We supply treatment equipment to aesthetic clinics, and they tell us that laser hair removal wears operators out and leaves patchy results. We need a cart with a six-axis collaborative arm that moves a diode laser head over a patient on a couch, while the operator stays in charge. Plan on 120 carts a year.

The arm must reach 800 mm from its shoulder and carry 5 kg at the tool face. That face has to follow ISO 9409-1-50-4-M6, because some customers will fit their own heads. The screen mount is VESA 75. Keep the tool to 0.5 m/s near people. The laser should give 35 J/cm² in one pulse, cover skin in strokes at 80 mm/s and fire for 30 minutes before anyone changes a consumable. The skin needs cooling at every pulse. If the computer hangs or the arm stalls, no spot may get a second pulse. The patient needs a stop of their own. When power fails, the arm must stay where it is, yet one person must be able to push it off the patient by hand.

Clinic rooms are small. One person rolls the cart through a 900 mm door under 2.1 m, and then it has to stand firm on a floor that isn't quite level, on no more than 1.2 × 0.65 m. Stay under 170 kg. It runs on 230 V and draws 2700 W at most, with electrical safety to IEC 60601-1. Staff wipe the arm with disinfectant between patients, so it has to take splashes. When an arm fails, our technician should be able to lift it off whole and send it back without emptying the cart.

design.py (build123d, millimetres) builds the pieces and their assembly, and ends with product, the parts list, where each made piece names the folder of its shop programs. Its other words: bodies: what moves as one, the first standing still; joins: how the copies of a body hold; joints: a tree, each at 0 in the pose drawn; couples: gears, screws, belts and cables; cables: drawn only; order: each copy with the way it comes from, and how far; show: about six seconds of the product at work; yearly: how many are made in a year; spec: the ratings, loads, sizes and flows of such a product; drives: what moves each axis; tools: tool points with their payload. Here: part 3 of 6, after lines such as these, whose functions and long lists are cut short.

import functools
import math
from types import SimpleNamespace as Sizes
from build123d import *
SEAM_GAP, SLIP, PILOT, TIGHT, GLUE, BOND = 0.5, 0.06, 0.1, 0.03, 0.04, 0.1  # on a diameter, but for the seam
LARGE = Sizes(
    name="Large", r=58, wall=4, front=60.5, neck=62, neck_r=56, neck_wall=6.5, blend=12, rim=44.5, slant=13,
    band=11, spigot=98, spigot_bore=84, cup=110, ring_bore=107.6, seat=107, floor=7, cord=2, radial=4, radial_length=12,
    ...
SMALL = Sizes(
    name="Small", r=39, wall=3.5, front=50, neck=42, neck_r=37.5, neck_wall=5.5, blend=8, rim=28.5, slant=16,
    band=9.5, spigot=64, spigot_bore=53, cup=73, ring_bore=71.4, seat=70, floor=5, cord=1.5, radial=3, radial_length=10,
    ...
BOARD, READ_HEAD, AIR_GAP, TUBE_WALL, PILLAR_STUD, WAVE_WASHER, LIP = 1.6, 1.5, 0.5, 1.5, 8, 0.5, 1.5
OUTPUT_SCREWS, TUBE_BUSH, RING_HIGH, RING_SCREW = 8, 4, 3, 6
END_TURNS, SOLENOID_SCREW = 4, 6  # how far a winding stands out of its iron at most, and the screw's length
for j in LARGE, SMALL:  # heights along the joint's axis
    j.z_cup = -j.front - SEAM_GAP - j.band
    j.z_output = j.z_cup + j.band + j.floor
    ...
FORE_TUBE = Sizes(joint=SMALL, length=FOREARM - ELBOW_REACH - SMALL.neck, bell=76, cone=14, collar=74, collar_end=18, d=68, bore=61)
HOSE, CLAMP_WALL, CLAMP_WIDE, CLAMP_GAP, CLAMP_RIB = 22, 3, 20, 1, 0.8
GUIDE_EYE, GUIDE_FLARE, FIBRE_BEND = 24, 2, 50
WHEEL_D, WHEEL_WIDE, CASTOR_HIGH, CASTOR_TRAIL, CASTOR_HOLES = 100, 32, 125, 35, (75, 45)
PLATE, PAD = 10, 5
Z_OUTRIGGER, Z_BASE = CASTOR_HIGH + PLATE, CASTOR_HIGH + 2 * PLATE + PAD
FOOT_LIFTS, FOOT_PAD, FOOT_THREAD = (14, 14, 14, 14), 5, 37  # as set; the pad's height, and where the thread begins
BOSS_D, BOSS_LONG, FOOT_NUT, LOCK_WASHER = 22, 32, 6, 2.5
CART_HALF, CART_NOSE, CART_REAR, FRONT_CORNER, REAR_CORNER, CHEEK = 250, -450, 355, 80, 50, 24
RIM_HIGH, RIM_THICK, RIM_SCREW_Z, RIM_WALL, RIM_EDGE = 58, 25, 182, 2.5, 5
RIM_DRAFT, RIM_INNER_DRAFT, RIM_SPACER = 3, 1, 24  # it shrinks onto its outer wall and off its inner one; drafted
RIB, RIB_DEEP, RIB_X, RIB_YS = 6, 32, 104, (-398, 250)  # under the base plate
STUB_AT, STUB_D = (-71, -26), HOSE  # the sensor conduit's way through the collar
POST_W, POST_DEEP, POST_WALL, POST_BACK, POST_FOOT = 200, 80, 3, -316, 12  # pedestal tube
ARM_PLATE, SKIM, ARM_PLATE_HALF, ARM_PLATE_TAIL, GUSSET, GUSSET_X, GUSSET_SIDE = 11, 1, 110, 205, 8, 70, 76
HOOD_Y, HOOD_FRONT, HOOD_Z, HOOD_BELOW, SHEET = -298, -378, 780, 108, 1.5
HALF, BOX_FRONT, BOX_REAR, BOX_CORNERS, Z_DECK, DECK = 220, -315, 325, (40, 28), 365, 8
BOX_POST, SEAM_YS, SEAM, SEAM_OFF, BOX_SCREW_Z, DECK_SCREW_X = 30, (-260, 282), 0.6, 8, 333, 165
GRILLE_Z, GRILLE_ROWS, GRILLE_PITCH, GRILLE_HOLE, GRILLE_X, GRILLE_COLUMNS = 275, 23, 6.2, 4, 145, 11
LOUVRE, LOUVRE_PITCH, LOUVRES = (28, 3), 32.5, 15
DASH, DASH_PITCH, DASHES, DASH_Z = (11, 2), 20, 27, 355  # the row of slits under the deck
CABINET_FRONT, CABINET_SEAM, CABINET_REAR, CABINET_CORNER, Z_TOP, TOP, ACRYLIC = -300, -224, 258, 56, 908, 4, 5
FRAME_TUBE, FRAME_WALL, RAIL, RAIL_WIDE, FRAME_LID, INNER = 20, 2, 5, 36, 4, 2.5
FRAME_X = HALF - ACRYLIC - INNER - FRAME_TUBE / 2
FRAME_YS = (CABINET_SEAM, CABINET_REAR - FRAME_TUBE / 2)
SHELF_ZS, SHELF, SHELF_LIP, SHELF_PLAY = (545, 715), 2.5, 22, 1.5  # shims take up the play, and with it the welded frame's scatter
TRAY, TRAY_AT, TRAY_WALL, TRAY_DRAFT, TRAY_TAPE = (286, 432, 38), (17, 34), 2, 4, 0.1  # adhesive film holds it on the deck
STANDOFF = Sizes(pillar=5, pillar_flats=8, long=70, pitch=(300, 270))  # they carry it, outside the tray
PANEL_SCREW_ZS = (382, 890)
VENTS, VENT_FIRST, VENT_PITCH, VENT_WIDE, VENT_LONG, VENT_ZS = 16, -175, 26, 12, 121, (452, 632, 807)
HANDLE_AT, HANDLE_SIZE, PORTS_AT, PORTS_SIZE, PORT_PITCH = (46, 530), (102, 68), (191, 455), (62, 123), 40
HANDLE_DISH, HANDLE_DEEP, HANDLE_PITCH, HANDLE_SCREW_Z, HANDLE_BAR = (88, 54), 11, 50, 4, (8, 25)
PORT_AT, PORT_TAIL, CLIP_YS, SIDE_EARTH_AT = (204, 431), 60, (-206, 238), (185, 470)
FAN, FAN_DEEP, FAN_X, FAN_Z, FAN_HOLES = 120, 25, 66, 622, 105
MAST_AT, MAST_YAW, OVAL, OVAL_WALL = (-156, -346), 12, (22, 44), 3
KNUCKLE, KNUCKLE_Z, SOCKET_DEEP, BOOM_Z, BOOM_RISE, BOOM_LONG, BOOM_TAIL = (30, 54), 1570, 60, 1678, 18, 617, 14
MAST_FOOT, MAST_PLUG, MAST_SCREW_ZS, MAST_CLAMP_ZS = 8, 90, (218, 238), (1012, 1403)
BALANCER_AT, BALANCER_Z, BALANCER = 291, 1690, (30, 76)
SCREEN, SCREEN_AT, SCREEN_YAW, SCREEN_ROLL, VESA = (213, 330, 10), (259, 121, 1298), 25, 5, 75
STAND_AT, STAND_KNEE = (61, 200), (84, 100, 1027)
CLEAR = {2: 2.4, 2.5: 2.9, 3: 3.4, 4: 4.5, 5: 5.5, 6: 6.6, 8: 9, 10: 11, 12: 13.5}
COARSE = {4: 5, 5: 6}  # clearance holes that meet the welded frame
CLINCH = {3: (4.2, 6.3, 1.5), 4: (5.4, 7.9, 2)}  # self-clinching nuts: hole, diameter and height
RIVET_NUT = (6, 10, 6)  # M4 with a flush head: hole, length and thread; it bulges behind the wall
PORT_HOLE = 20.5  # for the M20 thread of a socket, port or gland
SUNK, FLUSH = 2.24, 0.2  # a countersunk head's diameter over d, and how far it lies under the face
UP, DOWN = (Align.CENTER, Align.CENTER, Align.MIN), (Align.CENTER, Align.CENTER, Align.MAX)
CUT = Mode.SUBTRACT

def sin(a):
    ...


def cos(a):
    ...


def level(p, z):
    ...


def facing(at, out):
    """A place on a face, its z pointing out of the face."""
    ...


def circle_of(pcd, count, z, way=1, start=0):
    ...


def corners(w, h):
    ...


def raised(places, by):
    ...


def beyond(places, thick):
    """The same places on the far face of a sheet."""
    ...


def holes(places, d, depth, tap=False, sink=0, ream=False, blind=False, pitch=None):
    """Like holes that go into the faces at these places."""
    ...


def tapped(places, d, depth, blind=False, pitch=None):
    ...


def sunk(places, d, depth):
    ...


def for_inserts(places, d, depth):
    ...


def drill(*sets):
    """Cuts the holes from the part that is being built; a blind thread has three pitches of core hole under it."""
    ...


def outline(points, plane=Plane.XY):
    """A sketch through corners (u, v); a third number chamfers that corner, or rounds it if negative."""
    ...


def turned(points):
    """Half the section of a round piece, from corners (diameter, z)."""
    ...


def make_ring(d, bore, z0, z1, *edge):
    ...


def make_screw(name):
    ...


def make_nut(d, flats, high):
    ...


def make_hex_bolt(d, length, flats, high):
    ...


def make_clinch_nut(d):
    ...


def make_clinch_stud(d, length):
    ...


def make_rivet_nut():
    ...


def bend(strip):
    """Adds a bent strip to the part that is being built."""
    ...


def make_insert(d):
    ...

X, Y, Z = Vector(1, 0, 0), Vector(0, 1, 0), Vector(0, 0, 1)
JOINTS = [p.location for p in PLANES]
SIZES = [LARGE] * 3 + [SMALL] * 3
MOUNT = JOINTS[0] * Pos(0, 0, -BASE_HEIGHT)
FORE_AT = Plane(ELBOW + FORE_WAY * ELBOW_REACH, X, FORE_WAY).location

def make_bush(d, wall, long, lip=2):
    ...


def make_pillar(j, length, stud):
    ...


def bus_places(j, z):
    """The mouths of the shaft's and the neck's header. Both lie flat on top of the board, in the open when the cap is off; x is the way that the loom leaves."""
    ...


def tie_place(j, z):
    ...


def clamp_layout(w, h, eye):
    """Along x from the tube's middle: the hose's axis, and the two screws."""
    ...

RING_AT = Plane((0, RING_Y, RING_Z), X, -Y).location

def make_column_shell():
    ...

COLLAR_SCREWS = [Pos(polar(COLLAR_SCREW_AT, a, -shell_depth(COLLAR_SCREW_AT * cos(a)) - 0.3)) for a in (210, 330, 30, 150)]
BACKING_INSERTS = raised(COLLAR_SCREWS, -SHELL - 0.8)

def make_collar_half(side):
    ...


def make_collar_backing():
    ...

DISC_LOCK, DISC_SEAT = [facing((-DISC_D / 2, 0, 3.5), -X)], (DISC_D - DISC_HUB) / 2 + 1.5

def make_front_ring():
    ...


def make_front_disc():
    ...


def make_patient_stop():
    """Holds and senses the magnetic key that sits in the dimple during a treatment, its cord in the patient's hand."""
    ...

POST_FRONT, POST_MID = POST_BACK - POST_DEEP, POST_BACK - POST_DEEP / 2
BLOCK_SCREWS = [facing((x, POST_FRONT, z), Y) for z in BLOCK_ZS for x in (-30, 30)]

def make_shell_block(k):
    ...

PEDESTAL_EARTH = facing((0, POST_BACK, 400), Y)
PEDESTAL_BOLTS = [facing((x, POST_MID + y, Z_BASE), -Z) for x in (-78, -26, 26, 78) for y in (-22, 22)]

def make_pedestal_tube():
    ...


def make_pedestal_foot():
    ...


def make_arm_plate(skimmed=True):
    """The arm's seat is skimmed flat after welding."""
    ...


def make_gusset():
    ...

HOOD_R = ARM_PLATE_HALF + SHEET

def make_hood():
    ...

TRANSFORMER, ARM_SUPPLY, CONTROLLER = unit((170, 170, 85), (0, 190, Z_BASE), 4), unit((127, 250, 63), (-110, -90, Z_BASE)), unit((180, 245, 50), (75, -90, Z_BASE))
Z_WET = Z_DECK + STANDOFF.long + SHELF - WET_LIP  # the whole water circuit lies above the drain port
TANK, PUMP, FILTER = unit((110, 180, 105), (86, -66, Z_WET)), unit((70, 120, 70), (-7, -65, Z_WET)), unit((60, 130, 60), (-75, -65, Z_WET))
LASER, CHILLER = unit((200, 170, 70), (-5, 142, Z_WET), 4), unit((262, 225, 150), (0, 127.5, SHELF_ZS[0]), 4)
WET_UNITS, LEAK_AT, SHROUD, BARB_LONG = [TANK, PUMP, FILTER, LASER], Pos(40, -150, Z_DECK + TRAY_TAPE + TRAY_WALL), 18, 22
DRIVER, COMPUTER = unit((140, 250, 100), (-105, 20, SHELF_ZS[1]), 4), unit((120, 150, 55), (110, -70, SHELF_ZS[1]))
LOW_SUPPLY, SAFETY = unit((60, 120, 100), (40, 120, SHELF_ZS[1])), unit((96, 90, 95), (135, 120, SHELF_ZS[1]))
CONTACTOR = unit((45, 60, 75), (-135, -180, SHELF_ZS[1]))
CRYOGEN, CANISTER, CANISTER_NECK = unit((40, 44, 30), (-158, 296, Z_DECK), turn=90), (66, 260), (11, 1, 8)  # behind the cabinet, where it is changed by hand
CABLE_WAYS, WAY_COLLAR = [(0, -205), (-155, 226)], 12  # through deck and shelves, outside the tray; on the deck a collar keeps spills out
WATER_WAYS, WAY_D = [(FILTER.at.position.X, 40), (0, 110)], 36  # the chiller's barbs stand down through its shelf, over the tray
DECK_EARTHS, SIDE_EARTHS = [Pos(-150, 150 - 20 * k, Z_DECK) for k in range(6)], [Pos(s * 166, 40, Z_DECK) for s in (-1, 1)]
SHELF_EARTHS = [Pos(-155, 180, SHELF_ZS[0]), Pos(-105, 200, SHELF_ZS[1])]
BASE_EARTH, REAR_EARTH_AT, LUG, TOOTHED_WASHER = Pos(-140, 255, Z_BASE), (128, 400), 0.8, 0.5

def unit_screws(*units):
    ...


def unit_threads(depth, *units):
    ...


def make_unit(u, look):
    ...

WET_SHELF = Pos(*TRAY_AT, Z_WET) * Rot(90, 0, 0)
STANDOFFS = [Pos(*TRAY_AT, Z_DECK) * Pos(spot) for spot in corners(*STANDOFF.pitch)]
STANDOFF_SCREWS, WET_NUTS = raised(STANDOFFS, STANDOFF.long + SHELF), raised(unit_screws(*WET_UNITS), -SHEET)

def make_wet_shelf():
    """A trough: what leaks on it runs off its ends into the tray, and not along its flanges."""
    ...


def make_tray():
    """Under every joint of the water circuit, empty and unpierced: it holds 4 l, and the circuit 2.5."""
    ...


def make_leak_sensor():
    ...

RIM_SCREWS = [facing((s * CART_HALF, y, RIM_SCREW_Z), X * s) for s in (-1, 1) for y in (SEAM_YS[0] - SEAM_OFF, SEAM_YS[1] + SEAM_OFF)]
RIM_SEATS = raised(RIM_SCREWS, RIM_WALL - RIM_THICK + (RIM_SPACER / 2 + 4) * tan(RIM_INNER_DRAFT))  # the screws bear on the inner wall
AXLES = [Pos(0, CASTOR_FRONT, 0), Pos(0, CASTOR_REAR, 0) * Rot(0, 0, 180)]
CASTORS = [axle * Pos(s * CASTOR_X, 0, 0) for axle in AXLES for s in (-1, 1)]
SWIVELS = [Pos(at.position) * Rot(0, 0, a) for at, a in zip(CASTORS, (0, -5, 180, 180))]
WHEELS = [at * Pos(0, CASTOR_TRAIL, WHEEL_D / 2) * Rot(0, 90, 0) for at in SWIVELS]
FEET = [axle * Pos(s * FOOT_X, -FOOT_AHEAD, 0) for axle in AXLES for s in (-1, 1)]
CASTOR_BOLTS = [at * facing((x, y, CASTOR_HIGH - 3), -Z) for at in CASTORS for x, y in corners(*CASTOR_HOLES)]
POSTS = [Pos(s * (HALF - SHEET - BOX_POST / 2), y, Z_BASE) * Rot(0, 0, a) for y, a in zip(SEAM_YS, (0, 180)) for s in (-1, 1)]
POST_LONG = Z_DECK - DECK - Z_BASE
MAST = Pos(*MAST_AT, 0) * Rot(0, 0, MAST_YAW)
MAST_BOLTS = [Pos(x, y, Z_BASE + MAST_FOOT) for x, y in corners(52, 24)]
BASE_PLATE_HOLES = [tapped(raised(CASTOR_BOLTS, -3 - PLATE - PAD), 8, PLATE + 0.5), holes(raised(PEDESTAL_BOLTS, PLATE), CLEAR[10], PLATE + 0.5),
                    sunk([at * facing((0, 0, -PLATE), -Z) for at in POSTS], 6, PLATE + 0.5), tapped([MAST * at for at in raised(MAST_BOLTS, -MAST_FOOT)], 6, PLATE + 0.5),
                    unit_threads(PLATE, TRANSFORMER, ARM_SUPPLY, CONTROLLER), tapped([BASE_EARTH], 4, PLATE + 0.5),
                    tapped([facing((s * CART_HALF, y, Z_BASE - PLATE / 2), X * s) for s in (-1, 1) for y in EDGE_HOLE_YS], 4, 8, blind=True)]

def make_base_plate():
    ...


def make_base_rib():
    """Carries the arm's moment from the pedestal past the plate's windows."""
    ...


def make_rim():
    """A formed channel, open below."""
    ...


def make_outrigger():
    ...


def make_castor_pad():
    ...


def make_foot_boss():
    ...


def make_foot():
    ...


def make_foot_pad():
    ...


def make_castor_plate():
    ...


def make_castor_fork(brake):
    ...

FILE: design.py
def make_wheel():
    w = WHEEL_WIDE / 2
    side = [(12.1, w + 4), (24, w + 4), (24, w - 8), (66, w - 8), (72, w), (WHEEL_D, w, -11)]
    with BuildPart() as wheel:
        revolve(turned([*side, *[(d, -z, *edge) for d, z, *edge in side[::-1]]]), Axis.Z)
        with PolarLocations(23, 5):
            Cylinder(6, WHEEL_WIDE, mode=CUT)
    return wheel.part


# ================================================================ lower box
def box_end(k):
    """The front or the rear panel, from seam to seam."""
    s, r = (1, -1)[k], BOX_CORNERS[k]
    leg = abs((BOX_FRONT, BOX_REAR)[k] - SEAM_YS[k]) - r - SEAM / 2
    return Sizes(start=(s * HALF, SEAM_YS[k] - s * SEAM / 2), heading=-90 * s, steps=[leg, (90, r), 2 * (HALF - r), (90, r), leg], thick=SHEET, z0=Z_BASE, z1=Z_DECK)


Z_EDGE, BOX_MID = Z_DECK - DECK / 2, sum(SEAM_YS) / 2
END_SCREWS = [facing((s * DECK_SCREW_X, y, Z_EDGE), out) for y, out in ((BOX_FRONT, -Y), (BOX_REAR, Y)) for s in (-1, 1)]
SIDE_SCREW_SPOTS = [(SEAM_YS[0] + SEAM_OFF, BOX_SCREW_Z), (SEAM_YS[1] - SEAM_OFF, BOX_SCREW_Z)]  # below, the rim's spacers hold the sides, which lift out
SPACER = (RIM_SPACER, CLEAR[4], CART_HALF - RIM_THICK - HALF)
SIDE_SCREWS = [facing((s * HALF, y, z), X * s) for s in (-1, 1) for y, z in SIDE_SCREW_SPOTS]
EDGE_SCREWS = [facing((s * HALF, BOX_MID, Z_EDGE), X * s) for s in (-1, 1)]
CLIPS = [Plane((s * HALF, y, Z_EDGE), Y * s, X * s).location for s in (-1, 1) for y in CLIP_YS]
GRILLE = [(s * GRILLE_X + (i - (GRILLE_COLUMNS - 1) / 2) * GRILLE_PITCH, GRILLE_Z + (k - (GRILLE_ROWS - 1) / 2) * GRILLE_PITCH)
          for s in (-1, 1) for i in range(GRILLE_COLUMNS) for k in range(GRILLE_ROWS)]
LOUVRE_SPOTS = [(BOX_MID + (i - (LOUVRES - 1) / 2 + (k % 2 - 0.5) / 2) * LOUVRE_PITCH, GRILLE_Z + (k - (GRILLE_ROWS - 1) / 2) * GRILLE_PITCH)
                for k in range(GRILLE_ROWS) for i in range(LOUVRES)]
DASH_SPOTS = [(BOX_MID + (i - (DASHES - 1) / 2) * DASH_PITCH, DASH_Z) for i in range(DASHES)]
DASH_TURN = math.degrees((BOX_FRONT + BOX_CORNERS[0] - DASH_SPOTS[0][0] + 2 * DASH_PITCH) / BOX_CORNERS[0])  # the row runs on for two slits, into the front's corner
CORNER_DASHES = [Plane(at, Z.cross(out), out).location for s in (-1, 1) for turned_out in [Vector(s * cos(DASH_TURN), -sin(DASH_TURN))] for at, out in (
    ((s * HALF, DASH_SPOTS[0][0] - DASH_PITCH, DASH_Z), X * s), (Vector(s * (HALF - BOX_CORNERS[0]), BOX_FRONT + BOX_CORNERS[0], DASH_Z) + turned_out * BOX_CORNERS[0], turned_out))]
POST_SPOTS = [(SEAM_OFF, BOX_SCREW_Z), (-SEAM_OFF, RIM_SCREW_Z)]
BOX_POST_HOLES = [tapped([facing((s * BOX_POST / 2, y, z - Z_BASE), X * s) for s in (-1, 1) for y, z in POST_SPOTS], 4, 10.5, blind=True),
                  tapped([facing((0, 0, 0), -Z), Pos(0, 0, POST_LONG)], 6, 14, blind=True)]


def end_holes(k):
    keyways = [holes(raised(BLOCK_SCREWS[:2], BOX_FRONT + SHEET - POST_FRONT), 12, SHEET + 0.2)] * (k == 0)  # to the shell's lower screws
    return [holes(END_SCREWS[2 * k:2 * k + 2], CLEAR[3], SHEET + 0.2), holes(raised(RIM_SCREWS[k::2], HALF - CART_HALF), CLEAR[4], SHEET + 0.2), *keyways]


def make_box_end(k):
    with BuildPart() as panel:
        bend(box_end(k))
        drill(*end_holes(k))
        if k == 0:
            drill(holes([facing((x, BOX_FRONT, z), -Y) for x, z in GRILLE], GRILLE_HOLE, SHEET + 0.2))
            with BuildSketch(*[Plane(at) for at in CORNER_DASHES]):
                SlotOverall(*DASH)
            extrude(amount=-2 * SHEET, mode=CUT)
    return panel.part


def pierce(*fields):
    """Cutters for a flat panel: each (shape, spots)."""
    punches = [(Solid.extrude(Pos(0, 0, -10) * shape.face(), (0, 0, 20)), spots) for shape, spots in fields]
    return [Pos(*spot) * punch for punch, spots in punches for spot in spots]

def panel_face(y0, y1, z0, z1):
    return outline([(y0, z0), (y1, z0), (y1, z1), (y0, z1)])


def make_box_side():
    openings = pierce((SlotOverall(*LOUVRE), LOUVRE_SPOTS), (SlotOverall(*DASH), DASH_SPOTS),
                   (Circle(CLEAR[4] / 2), SIDE_SCREW_SPOTS), (Circle(CLEAR[3] / 2), [(y, Z_EDGE) for y in (BOX_MID, *CLIP_YS)]))
    with BuildPart() as panel:
        extrude(panel_face(SEAM_YS[0] + SEAM / 2, SEAM_YS[1] - SEAM / 2, Z_BASE, Z_DECK), SHEET, dir=Z)
        add(openings, mode=CUT)
    return panel.part


def make_box_post():
    with BuildPart() as post:
        Box(BOX_POST, BOX_POST, POST_LONG, align=UP)
        drill(*BOX_POST_HOLES)
    return post.part


RAIL_X = FRAME_X + FRAME_TUBE / 2 - RAIL_WIDE / 2
RAIL_SCREW_YS = (-170, 10, 170)
RAIL_SCREWS = [Pos(s * (RAIL_X - 8), y, Z_DECK + RAIL) for s in (-1, 1) for y in RAIL_SCREW_YS]
DECK_SCREWS = [Pos(at.position.X, at.position.Y, Z_DECK) for at in POSTS]
DECK_HOLES = [tapped(DECK_EARTHS + SIDE_EARTHS, 4, DECK + 0.5), sunk(DECK_SCREWS, 6, DECK + 0.5), tapped(raised(RAIL_SCREWS, -RAIL) + STANDOFFS, 5, DECK + 0.5), unit_threads(DECK, CRYOGEN),
              tapped(raised(END_SCREWS + EDGE_SCREWS + CLIPS, -SHEET), 3, 9, blind=True)]


def make_deck():
    x, (front, rear) = HALF - SHEET, BOX_CORNERS
    with BuildPart() as deck:
        with BuildSketch(Plane.XY.offset(Z_DECK)):
            add(outline([(-x, BOX_FRONT + SHEET, -front), (x, BOX_FRONT + SHEET, -front), (x, BOX_REAR - SHEET, -rear), (-x, BOX_REAR - SHEET, -rear)]))
            with Locations(*CABLE_WAYS):
                Circle(WAY_D / 2, mode=CUT)
        extrude(amount=-DECK)
        drill(*DECK_HOLES)
    return deck.part


def make_clip():
    with BuildPart() as clip:
        with BuildSketch():
            with Locations((0, 4)):
                RectangleRounded(16, 20, 2)
            Circle(CLEAR[3] / 2, mode=CUT)
        extrude(amount=2)
    return clip.part


# ================================================================ cabinet frame
Z_LID, SHELF_SCREW = Z_TOP - TOP, 14
Z_PANEL = Z_LID - SEAM_GAP
FRAME_HIGH = Z_LID - FRAME_LID - Z_DECK - RAIL
FRAME_FRONT = CABINET_SEAM - FRAME_TUBE
REAR_SCREW_ZS = (400, 625, 865)
SHELF_SCREWS = [facing((s * (FRAME_X - FRAME_TUBE / 2), y, z - SHELF_SCREW), X * s) for z in SHELF_ZS for s in (-1, 1) for y in FRAME_YS]
TOP_SCREWS = [Pos(s * (FRAME_X - 4), y, Z_TOP) for s in (-1, 1) for y in (-170, 200)]
LID_HOLES = [tapped(raised(TOP_SCREWS, -TOP), 4, FRAME_LID + 0.5)]


def frame_post_holes(k):
    """In a front or a rear post; its outer face is +x."""
    z0, r = Z_DECK + RAIL, FRAME_TUBE / 2
    on = lambda out, spots: [facing(out * r + Y * y + Z * (z - z0), out) for y, z in spots]
    shelves = [(0, z - SHELF_SCREW) for z in SHELF_ZS]
    panels = on(X, [(y, z) for y in (-10, 10) for z in PANEL_SCREW_ZS]) if k == 0 else on(X, [(0, z) for z in PANEL_SCREW_ZS]) + [
        at for out in (Y, -Y) for at in on(out, [(0, z) for z in REAR_SCREW_ZS])]
    return [holes(on(X, shelves), 9, FRAME_WALL + 0.5), holes(on(-X, shelves), COARSE[4], FRAME_WALL + 0.5), holes(panels, RIVET_NUT[0], FRAME_WALL + 0.5)]


def make_frame_post(k):
    with BuildPart() as post:
        with BuildSketch():
            RectangleRounded(FRAME_TUBE, FRAME_TUBE * (2 - k), 1.5 * FRAME_WALL)
            RectangleRounded(FRAME_TUBE - 2 * FRAME_WALL, FRAME_TUBE * (2 - k) - 2 * FRAME_WALL, FRAME_WALL / 2, mode=CUT)
        extrude(amount=FRAME_HIGH)
        drill(*frame_post_holes(k))
    return post.part


def make_frame_rail():
    with BuildPart() as rail:
        with BuildSketch():
            with Locations((0, (FRAME_FRONT + CABINET_REAR) / 2)):
                RectangleRounded(RAIL_WIDE, CABINET_REAR - FRAME_FRONT, 2)
            with Locations(*[(-8, y) for y in RAIL_SCREW_YS]):
                Circle(COARSE[5] / 2, mode=CUT)
            with Locations(*[(RAIL_WIDE / 2 - FRAME_TUBE / 2, y) for y in FRAME_YS]):
                Circle(3, mode=CUT)  # vents the posts
        extrude(amount=RAIL)
    return rail.part


BAR_YS, BAR_X = (FRAME_YS[0] + FRAME_TUBE, FRAME_YS[1] - FRAME_TUBE / 2), HALF - ACRYLIC - HANDLE_DEEP - HANDLE_BAR[0] / 2
BARS = [Plane((s * BAR_X, BAR_YS[0], HANDLE_AT[1] + HANDLE_SCREW_Z), X, Y).location for s in (-1, 1)]
BAR_HOLES = [tapped([facing((HANDLE_BAR[0] / 2, 0, HANDLE_AT[0] + s * HANDLE_PITCH / 2 - BAR_YS[0]), X) for s in (-1, 1)], 5, HANDLE_BAR[0] + 0.5)]


def make_handle_bar():
    """From post to post behind a handle, which is screwed to it: 200 N across the cart bend it by 0.5 mm, at 40 MPa."""
    with BuildPart() as bar:
        Box(*HANDLE_BAR, BAR_YS[1] - BAR_YS[0], align=UP)
        drill(*BAR_HOLES)
    return bar.part


def make_frame_lid():
    x = FRAME_X + FRAME_TUBE / 2
    with BuildPart() as lid:
        with BuildSketch(Plane.XY.offset(Z_LID)):
            add(outline([(-x, FRAME_FRONT, -2), (x, FRAME_FRONT, -2), (x, CABINET_REAR, -2), (-x, CABINET_REAR, -2)]))
            with Locations((0, HOOD_Y)):
                Circle(HOOD_R + 3, mode=CUT)
            with Locations((0, 38)):
                RectangleRounded(2 * x - 56, 396, 15, mode=CUT)
        extrude(amount=-FRAME_LID)
        drill(*LID_HOLES)
    return lid.part


SHELF_HALF, SHELF_YS = FRAME_X - FRAME_TUBE / 2 - SHELF_PLAY, (FRAME_FRONT + 4, CABINET_REAR - 2)
SHELF_STRIP = Sizes(start=(-SHELF_HALF, -SHELF_LIP), heading=90, thick=SHELF, z0=-SHELF_YS[1], z1=-SHELF_YS[0],
                    steps=[SHELF_LIP - 2 * SHELF, (90, 2 * SHELF), 2 * SHELF_HALF - 4 * SHELF, (90, 2 * SHELF), SHELF_LIP - 2 * SHELF])
SHELVES = [Pos(0, 0, z) * Rot(90, 0, 0) for z in SHELF_ZS]
SHELF_UNITS = [(CHILLER,), (DRIVER, COMPUTER, LOW_SUPPLY, SAFETY, CONTACTOR)]


WAYS = [Pos(*spot, z) for z in (Z_DECK, *SHELF_ZS) for spot in CABLE_WAYS]


def shelf_ways(k):
    return holes([facing((x, 0, -y), Y) for x, y in CABLE_WAYS + WATER_WAYS * (k == 0)], WAY_D, SHELF + 0.2)


def shelf_nuts(k):
    """Where screws enter a shelf: in its lips, under its units and at its earth lead."""
    return raised(SHELF_SCREWS[4 * k:4 * k + 4], -SHELF_PLAY) + raised(unit_screws(*SHELF_UNITS[k]), -SHEET) + [SHELF_EARTHS[k]]


def shelf_holes(k):
    return [holes([SHELVES[k].inverse() * at for at in shelf_nuts(k)], CLINCH[4][0], SHELF + 0.5)]


def make_shelf(k):
    with BuildPart() as shelf:
        bend(SHELF_STRIP)
        drill(shelf_ways(k), *shelf_holes(k))
    return shelf.part


# ================================================================ cabinet covers
def side_at(x):
    """Stands a flat panel, drawn in y and z, at that x."""
    return Plane.YZ.offset(x).location


PANEL_SPOTS = [(CABINET_SEAM + 10, PANEL_SCREW_ZS[1]), *[(FRAME_YS[1], z) for z in PANEL_SCREW_ZS]]
COVER_SPOTS = [(CABINET_SEAM - 10, z) for z in PANEL_SCREW_ZS]
PORT_SPOTS = [(PORT_AT[0], PORT_AT[1] + s * PORT_PITCH / 2) for s in (-1, 1)]
HANDLE_SPOTS = [(s * HANDLE_PITCH / 2, HANDLE_SCREW_Z) for s in (-1, 1)]
VENT_YS = [VENT_FIRST + k * VENT_PITCH for k in range(VENTS)]
SHORT_VENTS, SHORT_BY, LOW_VENTS = range(7, 11), 34, 13  # under the handle; the lowest row ends at the ports
MESH_D = 8
MESH = [(y + 3 * (-1) ** k, z + (k - 4.5) * 11) for i, y in enumerate(VENT_YS) for z in VENT_ZS for k in range(10)
        if 4 <= i < LOW_VENTS and z + (k - 4.5) * 11 < 830 and not (5 < i < 12 and abs(z + (k - 4.5) * 11 - HANDLE_AT[1]) < 48)]
INNER_HOLES = [holes([Pos(*SIDE_EARTH_AT, INNER)], 4, INNER + 0.5)]


def make_side_panel():
    tall = [(y, z) for i, y in enumerate(VENT_YS) for z in VENT_ZS if z > VENT_ZS[0] or i < LOW_VENTS and i not in SHORT_VENTS]
    openings = pierce((SlotOverall(VENT_LONG, VENT_WIDE, rotation=90), tall),
                   (SlotOverall(VENT_LONG - SHORT_BY, VENT_WIDE, rotation=90), [(VENT_YS[i], VENT_ZS[0] - SHORT_BY / 2) for i in SHORT_VENTS]),
                   (RectangleRounded(*HANDLE_SIZE, 5), [HANDLE_AT]), (RectangleRounded(*PORTS_SIZE, 6), [PORTS_AT]), (Circle(COARSE[4] / 2), PANEL_SPOTS))
    with BuildPart() as panel:
        extrude(panel_face(CABINET_SEAM + SEAM / 2, CABINET_REAR, Z_DECK, Z_PANEL), ACRYLIC, dir=Z)
        add(openings, mode=CUT)
    return panel.part


def make_inner_side():
    openings = pierce((Circle(MESH_D / 2), MESH), (Circle(COARSE[4] / 2), PANEL_SPOTS + COVER_SPOTS),
                   (Circle(PORT_HOLE / 2), PORT_SPOTS), (RectangleRounded(*HANDLE_DISH, 4), [HANDLE_AT]))
    with BuildPart() as panel:
        extrude(panel_face(FRAME_FRONT, CABINET_REAR, Z_DECK, Z_PANEL), INNER, dir=Z)
        add(openings, mode=CUT)
        drill(*INNER_HOLES)
    return panel.part


def make_handle():
    (w, high), floor = HANDLE_DISH, 2 - HANDLE_DEEP
    with BuildPart() as handle:
        with BuildSketch():
            RectangleRounded(HANDLE_SIZE[0] - 2, HANDLE_SIZE[1] - 2, 5)
        extrude(amount=2)
        with BuildSketch():
            RectangleRounded(w - 1, high - 1, 4)
        extrude(amount=-HANDLE_DEEP)
        with BuildSketch(Plane.XY.offset(2)):
            RectangleRounded(w - 5, high - 5, 3)
        extrude(amount=-HANDLE_DEEP, mode=CUT)
        with BuildSketch(Plane.XY.offset(-3)):
            with Locations((0, 3)):
                RectangleRounded(w - 10, high - 9, 3)
                RectangleRounded(w - 20, high - 29, 3, mode=CUT)
            with Locations((0, -14.5)), GridLocations(8, 0, 9, 1):
                Circle(2, mode=CUT)
        extrude(amount=3)
        with Locations((0, high / 2, 3.5)):  # its hinge
            Cylinder(3, w - 18, rotation=(0, 90, 0))
        drill(holes([Pos(*spot, floor) for spot in HANDLE_SPOTS], CLEAR[5], 2.5))
    return handle.part


def make_port(bore, tail=0):
    """A water port's barbed tail reaches in over the tray."""
    barb = [(bore + 4, -16 - tail), (bore + 4, -16)] * bool(tail)
    with BuildPart() as port:
        revolve(turned([(bore, -16 - tail), *barb, (20, -16), (20, 0), (30, 0), (30, 5), (25, 5), (25, 13, 1.5), (bore + 6, 13), (bore + 6, 8), (bore, 8)]), Axis.Z)
    return port.part


COVER_END, COVER_NOTCHES = 60, [(GUSSET_X + GUSSET, 690), (HOOD_R + 1, HOOD_Z - 1)]  # round the gussets and the hood
FRONT_COVER = Sizes(start=(HALF, CABINET_SEAM - SEAM / 2), heading=-90, thick=ACRYLIC, z0=Z_DECK, z1=Z_PANEL,
                    steps=[CABINET_SEAM - SEAM / 2 - CABINET_FRONT - CABINET_CORNER, (90, CABINET_CORNER), HALF - CABINET_CORNER - COVER_END])


def make_front_cover(side):
    with BuildPart() as cover:
        bend(FRONT_COVER)
        for x, z in COVER_NOTCHES:
            with Locations((0, CABINET_FRONT, z)):
                Box(2 * x, 30, Z_TOP, align=UP, mode=CUT)
        drill(holes([facing((HALF, y, z), X) for y, z in COVER_SPOTS], COARSE[4], ACRYLIC + 0.2))
        if side < 0:
            mirror(about=Plane.YZ, mode=Mode.REPLACE)
    return cover.part


REAR = Plane((0, CABINET_REAR + SHEET, 0), -X, Y).location  # the rear panel's outer face; x and y on it are -x and z
REAR_SPOTS = [(s * FRAME_X, z) for s in (-1, 1) for z in REAR_SCREW_ZS]
FAN_SPOTS = [(s * FAN_X, FAN_Z) for s in (-1, 1)]
FAN_SCREW_SPOTS = [(x + u, z + v) for x, z in FAN_SPOTS for u, v in corners(FAN_HOLES, FAN_HOLES)]
KEY_AT, INLET_AT, BREAKER_AT, SWITCH_HOLE, MAINS_CUT, MAINS_PITCH = (-50, 855), (90, 790), (20, 790), 22.3, (31, 48), 42  # the mains enters above all water
MAINS_SCREW_SPOTS = [(x + s * MAINS_PITCH / 2, z) for x, z in (INLET_AT, BREAKER_AT) for s in (-1, 1)]
LOOP_SPOTS, GROMMET = [(-180, 485), (-180, 565)], 12  # where a lead loops out at the back
VENT_AT, CRYOGEN_WAY, HAND_SOCKET_AT = (-100, Z_WET + TANK.size[2] - 7), (174, 387), (10, 738)  # the overflow is level with the tank's roof
HOLSTER_AT, HOLSTER, HOLSTER_SCREWS = (-120, 832), (96, 40, 42), [(-42, 32), (42, 32)]
HAND_SWITCH_AT, PARKED_KEY_AT, GRIP = (-20, 0, 23), (26, 18, SHEET), (28, 90)  # on it
REAR_NUT_SPOTS = MAINS_SCREW_SPOTS + [(HOLSTER_AT[0] + x, HOLSTER_AT[1] + z) for x, z in HOLSTER_SCREWS]
REAR_HOLES = [holes([Pos(*spot) for spot in REAR_NUT_SPOTS], CLINCH[3][0], SHEET + 0.5)]


def make_rear_panel():
    slots = [(SlotOverall(2 * math.sqrt(55 ** 2 - v ** 2), 4), [(x, z + v) for x, z in FAN_SPOTS]) for v in range(-49, 50, 7)]
    openings = pierce(*slots, (Circle(COARSE[4] / 2), REAR_SPOTS), (Circle(CLEAR[4] / 2), [*FAN_SCREW_SPOTS, REAR_EARTH_AT]), (Circle(GROMMET / 2), [*LOOP_SPOTS, CRYOGEN_WAY]),
                   (Circle(SWITCH_HOLE / 2), [KEY_AT]), (Circle(PORT_HOLE / 2), [VENT_AT, HAND_SOCKET_AT]), (RectangleRounded(*MAINS_CUT, 2), [INLET_AT, BREAKER_AT]))
    with BuildPart() as panel:
        extrude(panel_face(-HALF, HALF, Z_DECK, Z_PANEL), SHEET, dir=-Z)
        add(openings, mode=CUT)
        drill(*REAR_HOLES)
    return panel.part


def make_fan():
    with BuildPart() as fan:
        with BuildSketch():
            RectangleRounded(FAN, FAN, 6)
            Circle(FAN / 2 - 3, mode=CUT)
            Circle(22)
            with PolarLocations(39, 7):
                Rectangle(39, 13, rotation=20)
            with Locations(*corners(FAN_HOLES, FAN_HOLES)):
                Circle(CLEAR[4] / 2, mode=CUT)
        extrude(amount=-FAN_DEEP)
    return fan.part


def make_holster():
    w, high, deep = HOLSTER
    with BuildPart() as holster:
        with BuildSketch():
            with Locations((0, high / 2)):
                RectangleRounded(w, high, 3)
            with Locations(*HOLSTER_SCREWS):
                Circle(CLEAR[3] / 2, mode=CUT)
        extrude(amount=SHEET)
        with BuildSketch(Plane((HAND_SWITCH_AT[0], 0, 0), X, Y)):  # the fork
            with Locations((0, -deep / 2)):
                Rectangle(GRIP[0] + 18, deep)
            with Locations((0, -HAND_SWITCH_AT[2])):
                Circle(GRIP[0] / 2 + 0.5, mode=CUT)
                Rectangle(GRIP[0] - 6, deep, align=(Align.CENTER, Align.MAX), mode=CUT)
        extrude(amount=SHEET)
    return holster.part


def make_hand_switch():
    d, long = GRIP
    with BuildPart() as switch:
        revolve(turned([(0, -long - 14), (8, -long - 14), (11, -long), (d, -long, -4), (d, 0), (d + 10, 0), (d + 10, 20, -5), (20, 20), (20, 16), (17, 16), (17, 19, 1), (0, 19)]), Axis.Z)
    return switch.part


def make_panel_switch(kind):
    knob = {"stop": [(20, 6), (20, 14), (40, 14), (40, 24, -6), (0, 24)], "key": [(22, 6), (22, 12, 1), (0, 12)], "lamp": [(26, 6), (26, 22, -10), (0, 22)]}[kind]
    with BuildPart() as switch:
        revolve(turned([(0, -40), (20, -40), (20, -12), (22, -12), (22, 0), (29, 0), (29, 6), *knob]), Axis.Z)
    return switch.part


def make_mains_part(rocker):
    with BuildPart() as part:
        Box(MAINS_CUT[0] - 2, MAINS_CUT[1] - 2, 55, align=DOWN)
        Box(MAINS_PITCH + 10, MAINS_CUT[1] + 6, 3, align=UP)
        with Locations((0, 0, 3)):
            Box(14, 20, 8, align=UP) if rocker else Box(24.5, 32.5, 18, align=DOWN, mode=CUT)
        drill(holes([Pos(s * MAINS_PITCH / 2, 0, 3) for s in (-1, 1)], CLEAR[3], 3.5))
    return part.part


STAND_SCREWS = [Pos(*STAND_AT, 0) * at for at in circle_of(30, 4, Z_LID, -1, 45)]
SCREEN_WAY = (STAND_AT[0] - 22, STAND_AT[1] + 22)
STOP = Pos(-20, -135, Z_TOP)  # on top, behind the column: in reach from both sides and from the screen
LAMP = STOP * Pos(-50, 0, 0)
TOP_HOLES = [sunk(TOP_SCREWS, 4, TOP + 0.5)]


def make_top():
    rear = CABINET_REAR + SHEET
    with BuildPart() as top:
        with BuildSketch(Plane.XY.offset(Z_TOP)):
            add(outline([(-HALF, CABINET_FRONT, -CABINET_CORNER), (HALF, CABINET_FRONT, -CABINET_CORNER), (HALF, rear, -2), (-HALF, rear, -2)]))
            with Locations((0, HOOD_Y)):
                Circle(HOOD_R + 1, mode=CUT)
            with Locations(*[(at.position.X, at.position.Y) for at in STAND_SCREWS]):
                Circle(CLEAR[5] / 2, mode=CUT)
            with Locations(SCREEN_WAY):
                Circle(GROMMET / 2, mode=CUT)
            with Locations(level(STOP.position, 0), level(LAMP.position, 0)):
                Circle(SWITCH_HOLE / 2, mode=CUT)
        extrude(amount=-TOP)
        drill(*TOP_HOLES)
    return top.part


# ================================================================ mast, boom and balancer
BOOM = Plane((0, 0, BOOM_Z), X, (0, -cos(BOOM_RISE), sin(BOOM_RISE))).location  # in the mast's frame
MAST_TOP, OVAL_PLAY = KNUCKLE_Z + SOCKET_DEEP, 0.3
MAST_SCREWS = [facing((-OVAL[0] / 2, 0, z), -X) for z in MAST_SCREW_ZS]
MAST_HOLES = [holes(MAST_SCREWS, CLEAR[5], OVAL_WALL + 0.5)]
MAST_FOOT_HOLES = [holes(MAST_BOLTS, CLEAR[6], MAST_FOOT + 0.5), tapped(raised(MAST_SCREWS, -OVAL_WALL - OVAL_PLAY / 2), 5, OVAL[0] - 2 * OVAL_WALL)]
KNUCKLE_SCREWS = [BOOM * facing((KNUCKLE[0] / 2, y, -4), X) for y in (-7, 7)] + [facing((-KNUCKLE[0] / 2, 0, KNUCKLE_Z + z), -X) for z in (15, 45)]
KNUCKLE_HOLES = [tapped(KNUCKLE_SCREWS, 4, (KNUCKLE[0] - OVAL[0]) / 2 + 0.5)]
KNUCKLE_ROOF = OVAL[1] / 2 + 4.5
HOLDER_SCREWS = [facing((0, -OVAL[1] / 2, z), -Y) for z in (273, 298)]
CAP_SCREW = [facing((OVAL[0] / 2, 6, BOOM_LONG - 12), X)]
BOOM_HOLES = [tapped(HOLDER_SCREWS, 3, OVAL_WALL + 0.8), holes(CAP_SCREW, CLEAR[3], OVAL_WALL + 0.5)]
BOOM_SLOT, BOOM_SLOT_AT = (42, 12), BOOM_LONG - 44
CAP_INSERT = raised(CAP_SCREW, -OVAL_WALL - OVAL_PLAY / 2)
REEL_AT, HOLDER_WALL = (0, -BALANCER_AT - 4, BALANCER_Z + 24), 3


def oval(more=0, plane=Plane.XY):
    with BuildSketch(plane) as sketch:
        SlotOverall(OVAL[1] + more, OVAL[0] + more, rotation=90)
    return sketch.sketch


def make_mast():
    with BuildPart() as mast:
        for more, mode in (0, Mode.ADD), (-2 * OVAL_WALL, CUT):
            extrude(oval(more, Plane.XY.offset(Z_BASE + MAST_FOOT)), MAST_TOP - Z_BASE - MAST_FOOT, mode=mode)
        drill(*MAST_HOLES)
    return mast.part


def make_warning_label():
    """On the mast's flat side, between the upper clamp and the knuckle."""
    with BuildPart() as label:
        with Locations((OVAL[0] / 2, 0, 1490)):
            Box(0.3, 20, 80, align=(Align.MIN, Align.CENTER, Align.CENTER))
    return label.part


def make_mast_foot():
    with BuildPart() as foot:
        extrude(oval(-2 * OVAL_WALL - OVAL_PLAY, Plane.XY.offset(Z_BASE)), MAST_FOOT + MAST_PLUG)
        chamfer(foot.edges().group_by(Axis.Z)[-1], 0.4)
        with BuildSketch(Plane.XY.offset(Z_BASE)):
            RectangleRounded(72, OVAL[1], 8)
        extrude(amount=MAST_FOOT)
        drill(*MAST_FOOT_HOLES)
    return foot.part


def make_knuckle():
    with BuildPart() as knuckle:
        with BuildSketch(Plane.XY.offset(KNUCKLE_Z)):
            RectangleRounded(*KNUCKLE, 4)
        extrude(amount=200)
        split(bisect_by=Plane(BOOM * facing((0, KNUCKLE_ROOF, 0), Y)), keep=Keep.BOTTOM)
        extrude(oval(OVAL_PLAY, Plane.XY.offset(KNUCKLE_Z)), SOCKET_DEEP, mode=CUT)
        extrude(oval(OVAL_PLAY, Plane(BOOM).offset(-BOOM_TAIL)), 80, mode=CUT)
        drill(*KNUCKLE_HOLES)
    return knuckle.part


def make_boom():
    with BuildPart() as boom:
        for more, mode in (0, Mode.ADD), (-2 * OVAL_WALL, CUT):
            extrude(oval(more, Plane.XY.offset(-BOOM_TAIL)), BOOM_LONG + BOOM_TAIL, mode=mode)
        with BuildSketch(Plane.XZ):  # for a camera's lead
            with Locations((0, BOOM_SLOT_AT)):
                SlotOverall(*BOOM_SLOT, rotation=90)
        extrude(amount=OVAL[1], mode=CUT)
        drill(*BOOM_HOLES)
    return boom.part


def make_boom_cap():
    w = OVAL[0] + 2
    with BuildPart() as cap:
        with BuildSketch(Plane.XY.offset(BOOM_LONG)):
            add(oval(2))
            with Locations((0, -18)):
                Rectangle(w, 36)
        extrude(amount=4)
        extrude(oval(-2 * OVAL_WALL - OVAL_PLAY, Plane.XY.offset(BOOM_LONG)), -20)
        for s in -1, 1:  # lugs for a camera's hinge
            with Locations((s * (w / 2 - 2), -31, BOOM_LONG + 6)):
                Box(4, 10, 12)
        drill(holes([facing((w / 2, -31, BOOM_LONG + 7.5), X)], 3.2, w + 1), *for_inserts(CAP_INSERT, 3, 9))
    return cap.part


def make_balancer_holder():
    under = lambda depth: Plane(BOOM * facing((0, -depth, 0), Y))
    with BuildPart() as room:
        with Locations((0, -BALANCER_AT, BALANCER_Z)):
            Box(BALANCER[0] - 2 * HOLDER_WALL, BALANCER[1] - 2 * HOLDER_WALL, 120, align=UP)
        split(bisect_by=under(OVAL[1] / 2 + 4), keep=Keep.BOTTOM)
    with BuildPart() as holder:
        with BuildSketch(Plane((0, -BALANCER_AT, BALANCER_Z))):
            RectangleRounded(*BALANCER, 2)
        extrude(amount=120)
        split(bisect_by=under(OVAL[1] / 2 - 7), keep=Keep.BOTTOM)
        extrude(oval(0, Plane(BOOM)), BOOM_LONG, mode=CUT)
        add(room.part, mode=CUT)
        drill(holes([BOOM * at for at in raised(HOLDER_SCREWS, 4)], CLEAR[3], 6), holes([facing(Vector(REEL_AT) + X * BALANCER[0] / 2, X)], CLEAR[4], BALANCER[0] + 1),
              holes([facing((0, -BALANCER_AT - BALANCER[1] / 2, BALANCER_Z + 44), -Y)], 8, HOLDER_WALL + 1))  # for the key that sets the spring
    return holder.part


def make_balancer():
    with BuildPart() as reel:
        with BuildSketch(Plane.YZ):
            Circle(23)
            Circle(CLEAR[4] / 2, mode=CUT)
        extrude(amount=BALANCER[0] / 2 - HOLDER_WALL, both=True)
        revolve(turned([(0, -20), (6, -20), (6, -27), (10, -27), (10, -36, -3), (0, -36)]), Axis.Z)  # the wire's stop
    return reel.part


HOSE_TOP = Vector(-108, -560, 1618)
WIRE_STOP, FERRULE = (MAST * Pos(REEL_AT)).position - Z * 36, HOSE_TOP + Vector(0, -28, 34)  # the ferrule closes the wire's noose round the hose


# ================================================================ screen
SCREEN_PLACE = Pos(SCREEN_AT) * Rot(0, 0, SCREEN_YAW) * Rot(90, 0, 0) * Rot(0, 0, SCREEN_ROLL)
VESA_SCREWS = [facing((x, y, -SCREEN[2]), -Z) for x, y in corners(VESA, VESA)]  # VESA 75
STAND = Pos(*STAND_AT, Z_TOP)
STAND_PATH = [Vector(*STAND_AT, Z_TOP + 22), Vector(STAND_KNEE), Vector(STAND_KNEE) + Z * 92, (SCREEN_PLACE * Pos(0, 0, -SCREEN[2] - 34)).position]


def make_screen():
    w, high, thick = SCREEN
    with BuildPart() as screen:
        with BuildSketch():
            RectangleRounded(w, high, 3)
        extrude(amount=-thick)
        with Locations((8, 0, 0)):
            Box(w - 26, high - 10, 0.4, align=DOWN, mode=CUT)
        with Locations((24 - w / 2, high / 2, -thick / 2), (70 - w / 2, high / 2, -thick / 2)):  # plugs
            Box(18, 18, 7)
        with Locations((-w / 2, 0, -thick / 2)), GridLocations(0, 9, 1, 4):  # buttons
            Box(2, 6, 4)
        drill(holes(VESA_SCREWS, 4, 7))
    return screen.part


def make_screen_stand():
    foot, knee, elbow, head = [p - STAND.position for p in STAND_PATH]
    with BuildPart() as stand:
        revolve(turned([(0, 0), (42, 0), (42, 12, 2), (32, 12), (32, 34, 2), (0, 34)]), Axis.Z)
        for a, b, wide, high in (foot, knee, 26, 28), (elbow, head, 28, 40):
            with BuildSketch(Plane(a, (b - a).cross(Z), b - a)):
                RectangleRounded(wide, high, 5)
            extrude(amount=(b - a).length)
        with Locations(knee):
            add(make_ring(31, 0, -14, 62, 2))
            add(make_ring(36, 0, 60, 112, 4))
        for a, b, wide, share in (foot, knee, 26, 0.8), (elbow, head, 28, 0.2), (elbow, head, 28, 0.45):  # the heads of its pivots
            add(facing(a + (b - a) * share, (b - a).cross(Z)) * make_ring(9, 0, -wide / 2 - 1.5, wide / 2 + 1.5, 0.8))
        with Locations(STAND.inverse() * SCREEN_PLACE * Pos(0, 0, -SCREEN[2])):
            Box(VESA + 20, VESA + 20, 3, align=DOWN)
            add(make_ring(46, 0, -54, -2, 3))
        drill(holes([STAND.inverse() * SCREEN_PLACE * at for at in raised(VESA_SCREWS, 3)], CLEAR[4], 3.5),
              holes([STAND.inverse() * at for at in raised(STAND_SCREWS, -TOP)], 5, 9))
    return stand.part


# ================================================================ assembly
FASTENERS = {
    "Pedestal bolt": "ISO4762 M10x20", "Post screw": "ISO10642 M6x20", "Unit screw": "ISO4762 M4x8", "Panel screw": "ISO7380 M4x10",
    "Trim screw": "ISO7380 M3x8", "Rim screw": "ISO7380 M4x16", "Block screw": "ISO4762 M4x12", "Collar screw": "ISO10642 M3x12", "Arm bolt": "ISO4762 M8x25",
    "Rail screw": "ISO4762 M5x12", "Cover screw": "ISO7380 M4x16", "Top screw": "ISO10642 M4x8", "Mast bolt": "ISO4762 M6x16", "Mast screw": "ISO7380 M5x12",
    "Knuckle screw": "ISO4026 M4x4", "Reel screw": "ISO7380 M4x35", "Clamp screw": "ISO4762 M3x16", "Sensor screw": "ISO4762 M6x16", "Bracket screw": "ISO4762 M5x30",
    "Head screw": "ISO4762 M5x12", "Lid screw": "ISO7380 M3x6", "Nozzle screw": "ISO4026 M4x12", "Earth screw": "ISO4762 M4x10",
    "Screen screw": "ISO7380 M4x8", "Holder screw": "ISO7380 M3x8", "Standoff screw": "ISO7380 M5x8", "Shelf screw": "ISO4762 M4x10", "Fan screw": "ISO7380 M4x35",
    "Upper arm screw": "ISO10642 M4x16", "Forearm screw": "ISO10642 M3x12", "Cooler plug": "ISO4026 M5x5", "Cooler screw": "ISO4026 M4x12",
    "Disc screw": "ISO4026 M3x16", "Handle screw": "ISO7380 M5x10", "Conduit screw": "ISO7380 M4x12"}
for j in LARGE, SMALL:
    FASTENERS |= {f"{j.name} solenoid screw": f"ISO4762 M{j.solenoid_screw}x{SOLENOID_SCREW}", f"{j.name} reducer screw": f"ISO4762 M{j.gear_screw}x{j.gear_screw_length}",
                  f"{j.name} flange screw": f"ISO4762 M{j.output_screw}x{j.output_screw_length}", f"{j.name} cap screw": f"ISO4762 M{j.pillar}x10",
                  f"{j.name} seam screw": f"ISO10642 M{j.radial}x{j.radial_length}", f"{j.name} ring screw": f"ISO4026 M2x{RING_SCREW}"}
FORE_CLAMPS = [(90, 90), (36, -35)]  # along the forearm and round it: for the hose and for the sensor conduit
CLAMPS = [MAST * Pos(0, 0, z) * Rot(0, 0, 180) for z in MAST_CLAMP_ZS] + [FORE_AT * Pos(0, 0, z) * Rot(0, 0, a) for z, a in FORE_CLAMPS]
CLAMP_TUBES = [(*OVAL, HOSE)] * 2 + [(FORE_TUBE.d, FORE_TUBE.d, eye) for eye in (GUIDE_EYE, STUB_D)]
CLAMP_HALVES = [Location(), Rot(180, 0, 0)]

CLAMP_SCREWS = [at * facing((x, 6, 0), Y) for at, tube in zip(CLAMPS, CLAMP_TUBES) for x in clamp_layout(*tube)[1]]
INNER_AT = [side_at(-HALF + ACRYLIC), side_at(HALF - ACRYLIC - INNER)]
FLANKS = [lambda y, z, s=s: Plane((s * (HALF - ACRYLIC), y, z), Y * s, X * s).location for s in (-1, 1)]  # on the inner sides
HANDLES = [flank(*HANDLE_AT) for flank in FLANKS]
PORTS = [flank(*spot) for flank in FLANKS for spot in PORT_SPOTS]  # hose, interlock, drain, fill
UNITS = [TRANSFORMER, ARM_SUPPLY, CONTROLLER, *SHELF_UNITS[0], *SHELF_UNITS[1], *WET_UNITS, CRYOGEN]
COVER_PLACES = [flank(*spot) for flank in FLANKS for spot in PANEL_SPOTS + COVER_SPOTS]
HANDLE_PLACES, REAR_PLACES = [at * Pos(*spot, 2 - HANDLE_DEEP) for at in HANDLES for spot in HANDLE_SPOTS], [REAR * Pos(*spot) for spot in REAR_NUT_SPOTS]
RIVET_NUTS = raised(COVER_PLACES, -INNER) + [REAR * Pos(*spot, -SHEET) for spot in REAR_SPOTS] + [PEDESTAL_EARTH]
SHELF_NUTS = beyond(shelf_nuts(0) + shelf_nuts(1) + WET_NUTS, SHELF)
EARTH_STUDS = beyond([flank(*SIDE_EARTH_AT) for flank in FLANKS], 0)
EARTHS = [*DECK_EARTHS, BASE_EARTH, *SHELF_EARTHS, PEDESTAL_EARTH, *SIDE_EARTHS, *beyond([REAR * Pos(REAR_EARTH_AT)], SHEET), *raised(EARTH_STUDS, INNER)]
VENT, HAND_SOCKET, HOLSTER_PLACE = REAR * Pos(VENT_AT), REAR * Pos(HAND_SOCKET_AT) * Rot(0, 0, 180), REAR * Pos(HOLSTER_AT)
HAND_SWITCH, PARKED_KEY = HOLSTER_PLACE * Pos(HAND_SWITCH_AT) * facing(Y * SHEET, Y), HOLSTER_PLACE * Pos(PARKED_KEY_AT)
FEET_AS_SET = [at * Pos(0, 0, lift) for at, lift in zip(FEET, FOOT_LIFTS)]
SHAFT_PLUGS, NECK_PLUGS = ([at * bus_places(j, j.z_board + BOARD)[side] for j, at in zip(SIZES, JOINTS)] for side in (0, 1))
TIES = [at * tie_place(j, j.z_board + BOARD) for j, at in zip(SIZES, JOINTS)]


def bearing_places(j):
    return [Pos(0, 0, j.z_bearing), Pos(0, 0, j.z_rear_bearing)]


def each(piece, frames, places=(Location(),)):
    """A copy at each of the places in each of the frames."""
    return [frame * at * piece for frame in frames for at in places]


def screws(name, places, frame=Location()):
    return each(make_screw(FASTENERS[name]), [frame], places)


if __name__ == "__main__":
    assembly = Compound(children=[
        Location() * make_base_plate(),  # Base plate-1
        *each(make_base_rib(), [side_at(s * RIB_X - RIB / 2) for s in (-1, 1)]),  # Base rib
        *each(make_outrigger(), AXLES),  # Outrigger
        *each(make_castor_pad(), CASTORS),  # Castor pad
        *each(make_foot_boss(), FEET, [Pos(0, 0, CASTOR_HIGH - BOSS_LONG)]),  # Foot boss
        *each(make_castor_plate(), CASTORS),  # Castor plate
        *each(make_castor_fork(False), SWIVELS[:2]),  # Castor fork
        *each(make_castor_fork(True), SWIVELS[2:]),  # Braked fork
        *each(make_wheel(), WHEELS),  # Wheel
        *each(make_ring(13.5, 8.7, 0, LOCK_WASHER), CASTOR_BOLTS),  # Castor washer
        *each(make_hex_bolt(8, 30, 13, 5.3), raised(CASTOR_BOLTS, LOCK_WASHER)),  # Castor bolt
        *each(make_foot(), FEET_AS_SET),  # Foot
        *each(make_foot_pad(), FEET_AS_SET),  # Foot pad
        *each(make_nut(12, 18, FOOT_NUT), FEET, [Pos(0, 0, CASTOR_HIGH - BOSS_LONG - FOOT_NUT)]),  # Foot nut
        Location() * make_rim(),  # Rim-1
        *screws("Rim screw", RIM_SEATS),  # Rim screw
        *each(make_ring(*SPACER[:2], 0, SPACER[2]), raised(RIM_SCREWS, HALF - CART_HALF)),  # Rim spacer
        *each(make_box_post(), POSTS),  # Box post
        *screws("Post screw", raised(BASE_PLATE_HOLES[2].places + DECK_SCREWS, -FLUSH)),  # Post screw
        Location() * make_deck(),  # Deck-1
        *each(make_ring(8, 4.3, 0, LUG), EARTHS),  # Earth lug
        *each(make_ring(8, 4.3, 0, TOOTHED_WASHER), raised(EARTHS, LUG)),  # Earth washer
        *screws("Earth screw", raised(EARTHS[:-3], LUG + TOOTHED_WASHER)),  # Earth screw
        *each(make_nut(4, 7, 3.2), raised(EARTHS[-3:], LUG + TOOTHED_WASHER)),  # Earth nut
        *each(make_clinch_stud(4, 10), EARTH_STUDS),  # Earth stud
        Location() * make_box_end(0),  # Box front-1
        Location() * make_box_end(1),  # Box rear-1
        *each(make_box_side(), [side_at(-HALF), side_at(HALF - SHEET)]),  # Box side
        *each(make_clip(), CLIPS),  # Clip
        Location() * make_pedestal_foot(),  # Pedestal foot-1
        Location() * make_pedestal_tube(),  # Pedestal tube-1
        MOUNT * make_arm_plate(),  # Arm plate-1
        *each(make_gusset(), [Pos(-GUSSET_X, 0, 0), Pos(GUSSET_X, 0, 0)]),  # Gusset
        *screws("Pedestal bolt", raised(PEDESTAL_BOLTS, PLATE)),  # Pedestal bolt
        Location() * make_hood(),  # Hood-1
        Location() * make_column_shell(),  # Column shell-1
        Location() * make_shell_block(0),  # Lower block-1
        Location() * make_shell_block(1),  # Upper block-1
        *screws("Block screw", raised(BLOCK_SCREWS, POST_WALL)),  # Block screw
        *each(make_insert(4), BLOCK_SCREWS),  # Block insert
        *each(make_insert(3), [JOINTS[0] * at for at in BACKING_INSERTS] + [MAST * BOOM * at for at in CAP_INSERT]),  # Small insert
        RING_AT * make_front_ring(),  # Front ring-1
        RING_AT * make_front_disc(),  # Front disc-1
        RING_AT * make_patient_stop(),  # Patient stop-1
        *screws("Disc screw", raised(DISC_LOCK, 16 - DISC_SEAT), RING_AT),  # Disc screw
        JOINTS[0] * make_collar_backing(),  # Collar backing-1
        JOINTS[0] * make_collar_half(-1),  # Front collar-1
        JOINTS[0] * make_collar_half(1),  # Rear collar-1
        *screws("Collar screw", raised(COLLAR_SCREWS, -FLUSH), JOINTS[0]),  # Collar screw
        *each(make_frame_rail(), [Pos(-RAIL_X, 0, Z_DECK + RAIL) * Rot(0, 180, 0), Pos(RAIL_X, 0, Z_DECK)]),  # Frame rail
        *each(make_frame_post(0), [Pos(s * FRAME_X, FRAME_YS[0], Z_DECK + RAIL) * Rot(0, 0, 90 - 90 * s) for s in (-1, 1)]),  # Front post
        *each(make_frame_post(1), [Pos(s * FRAME_X, FRAME_YS[1], Z_DECK + RAIL) * Rot(0, 0, 90 - 90 * s) for s in (-1, 1)]),  # Rear post
        Location() * make_frame_lid(),  # Frame lid-1
        *each(make_handle_bar(), BARS),  # Handle bar
        *each(make_rivet_nut(), RIVET_NUTS),  # Rivet nut
        *screws("Rail screw", RAIL_SCREWS + STAND_SCREWS),  # Rail screw
        SHELVES[0] * make_shelf(0),  # Lower shelf-1
        SHELVES[1] * make_shelf(1),  # Upper shelf-1
        *each(make_clinch_nut(4), SHELF_NUTS),  # Shelf nut
        *each(make_bush(WAY_D + 0.8, 1, DECK, WAY_COLLAR), WAYS[:2]),  # Deck grommet
        *each(make_bush(WAY_D + 0.8, 1, DECK), WAYS[2:]),  # Way grommet
        TRANSFORMER.at * make_unit(TRANSFORMER, "toroid"),  # Transformer-1
        ARM_SUPPLY.at * make_unit(ARM_SUPPLY, "fan"),  # Arm supply-1
        CONTROLLER.at * make_unit(CONTROLLER, "fins"),  # Arm controller-1
        Pos(0, 0, TRAY_TAPE) * make_tray(),  # Tray-1
        *each(make_pillar(STANDOFF, STANDOFF.long, DECK), STANDOFFS),  # Standoff
        WET_SHELF * make_wet_shelf(),  # Wet shelf-1
        *screws("Standoff screw", STANDOFF_SCREWS),  # Standoff screw
        LEAK_AT * make_leak_sensor(),  # Leak sensor-1
        TANK.at * make_unit(TANK, "tank"),  # Tank-1
        PUMP.at * make_unit(PUMP, "barrel"),  # Pump-1
        FILTER.at * make_unit(FILTER, "barrel"),  # Water filter-1
        LASER.at * make_unit(LASER, "plain"),  # Laser module-1
        CHILLER.at * make_unit(CHILLER, "chiller"),  # Chiller-1
        DRIVER.at * make_unit(DRIVER, "fan"),  # Laser driver-1
        COMPUTER.at * make_unit(COMPUTER, "fins"),  # Computer-1
        LOW_SUPPLY.at * make_unit(LOW_SUPPLY, "plain"),  # Control supply-1
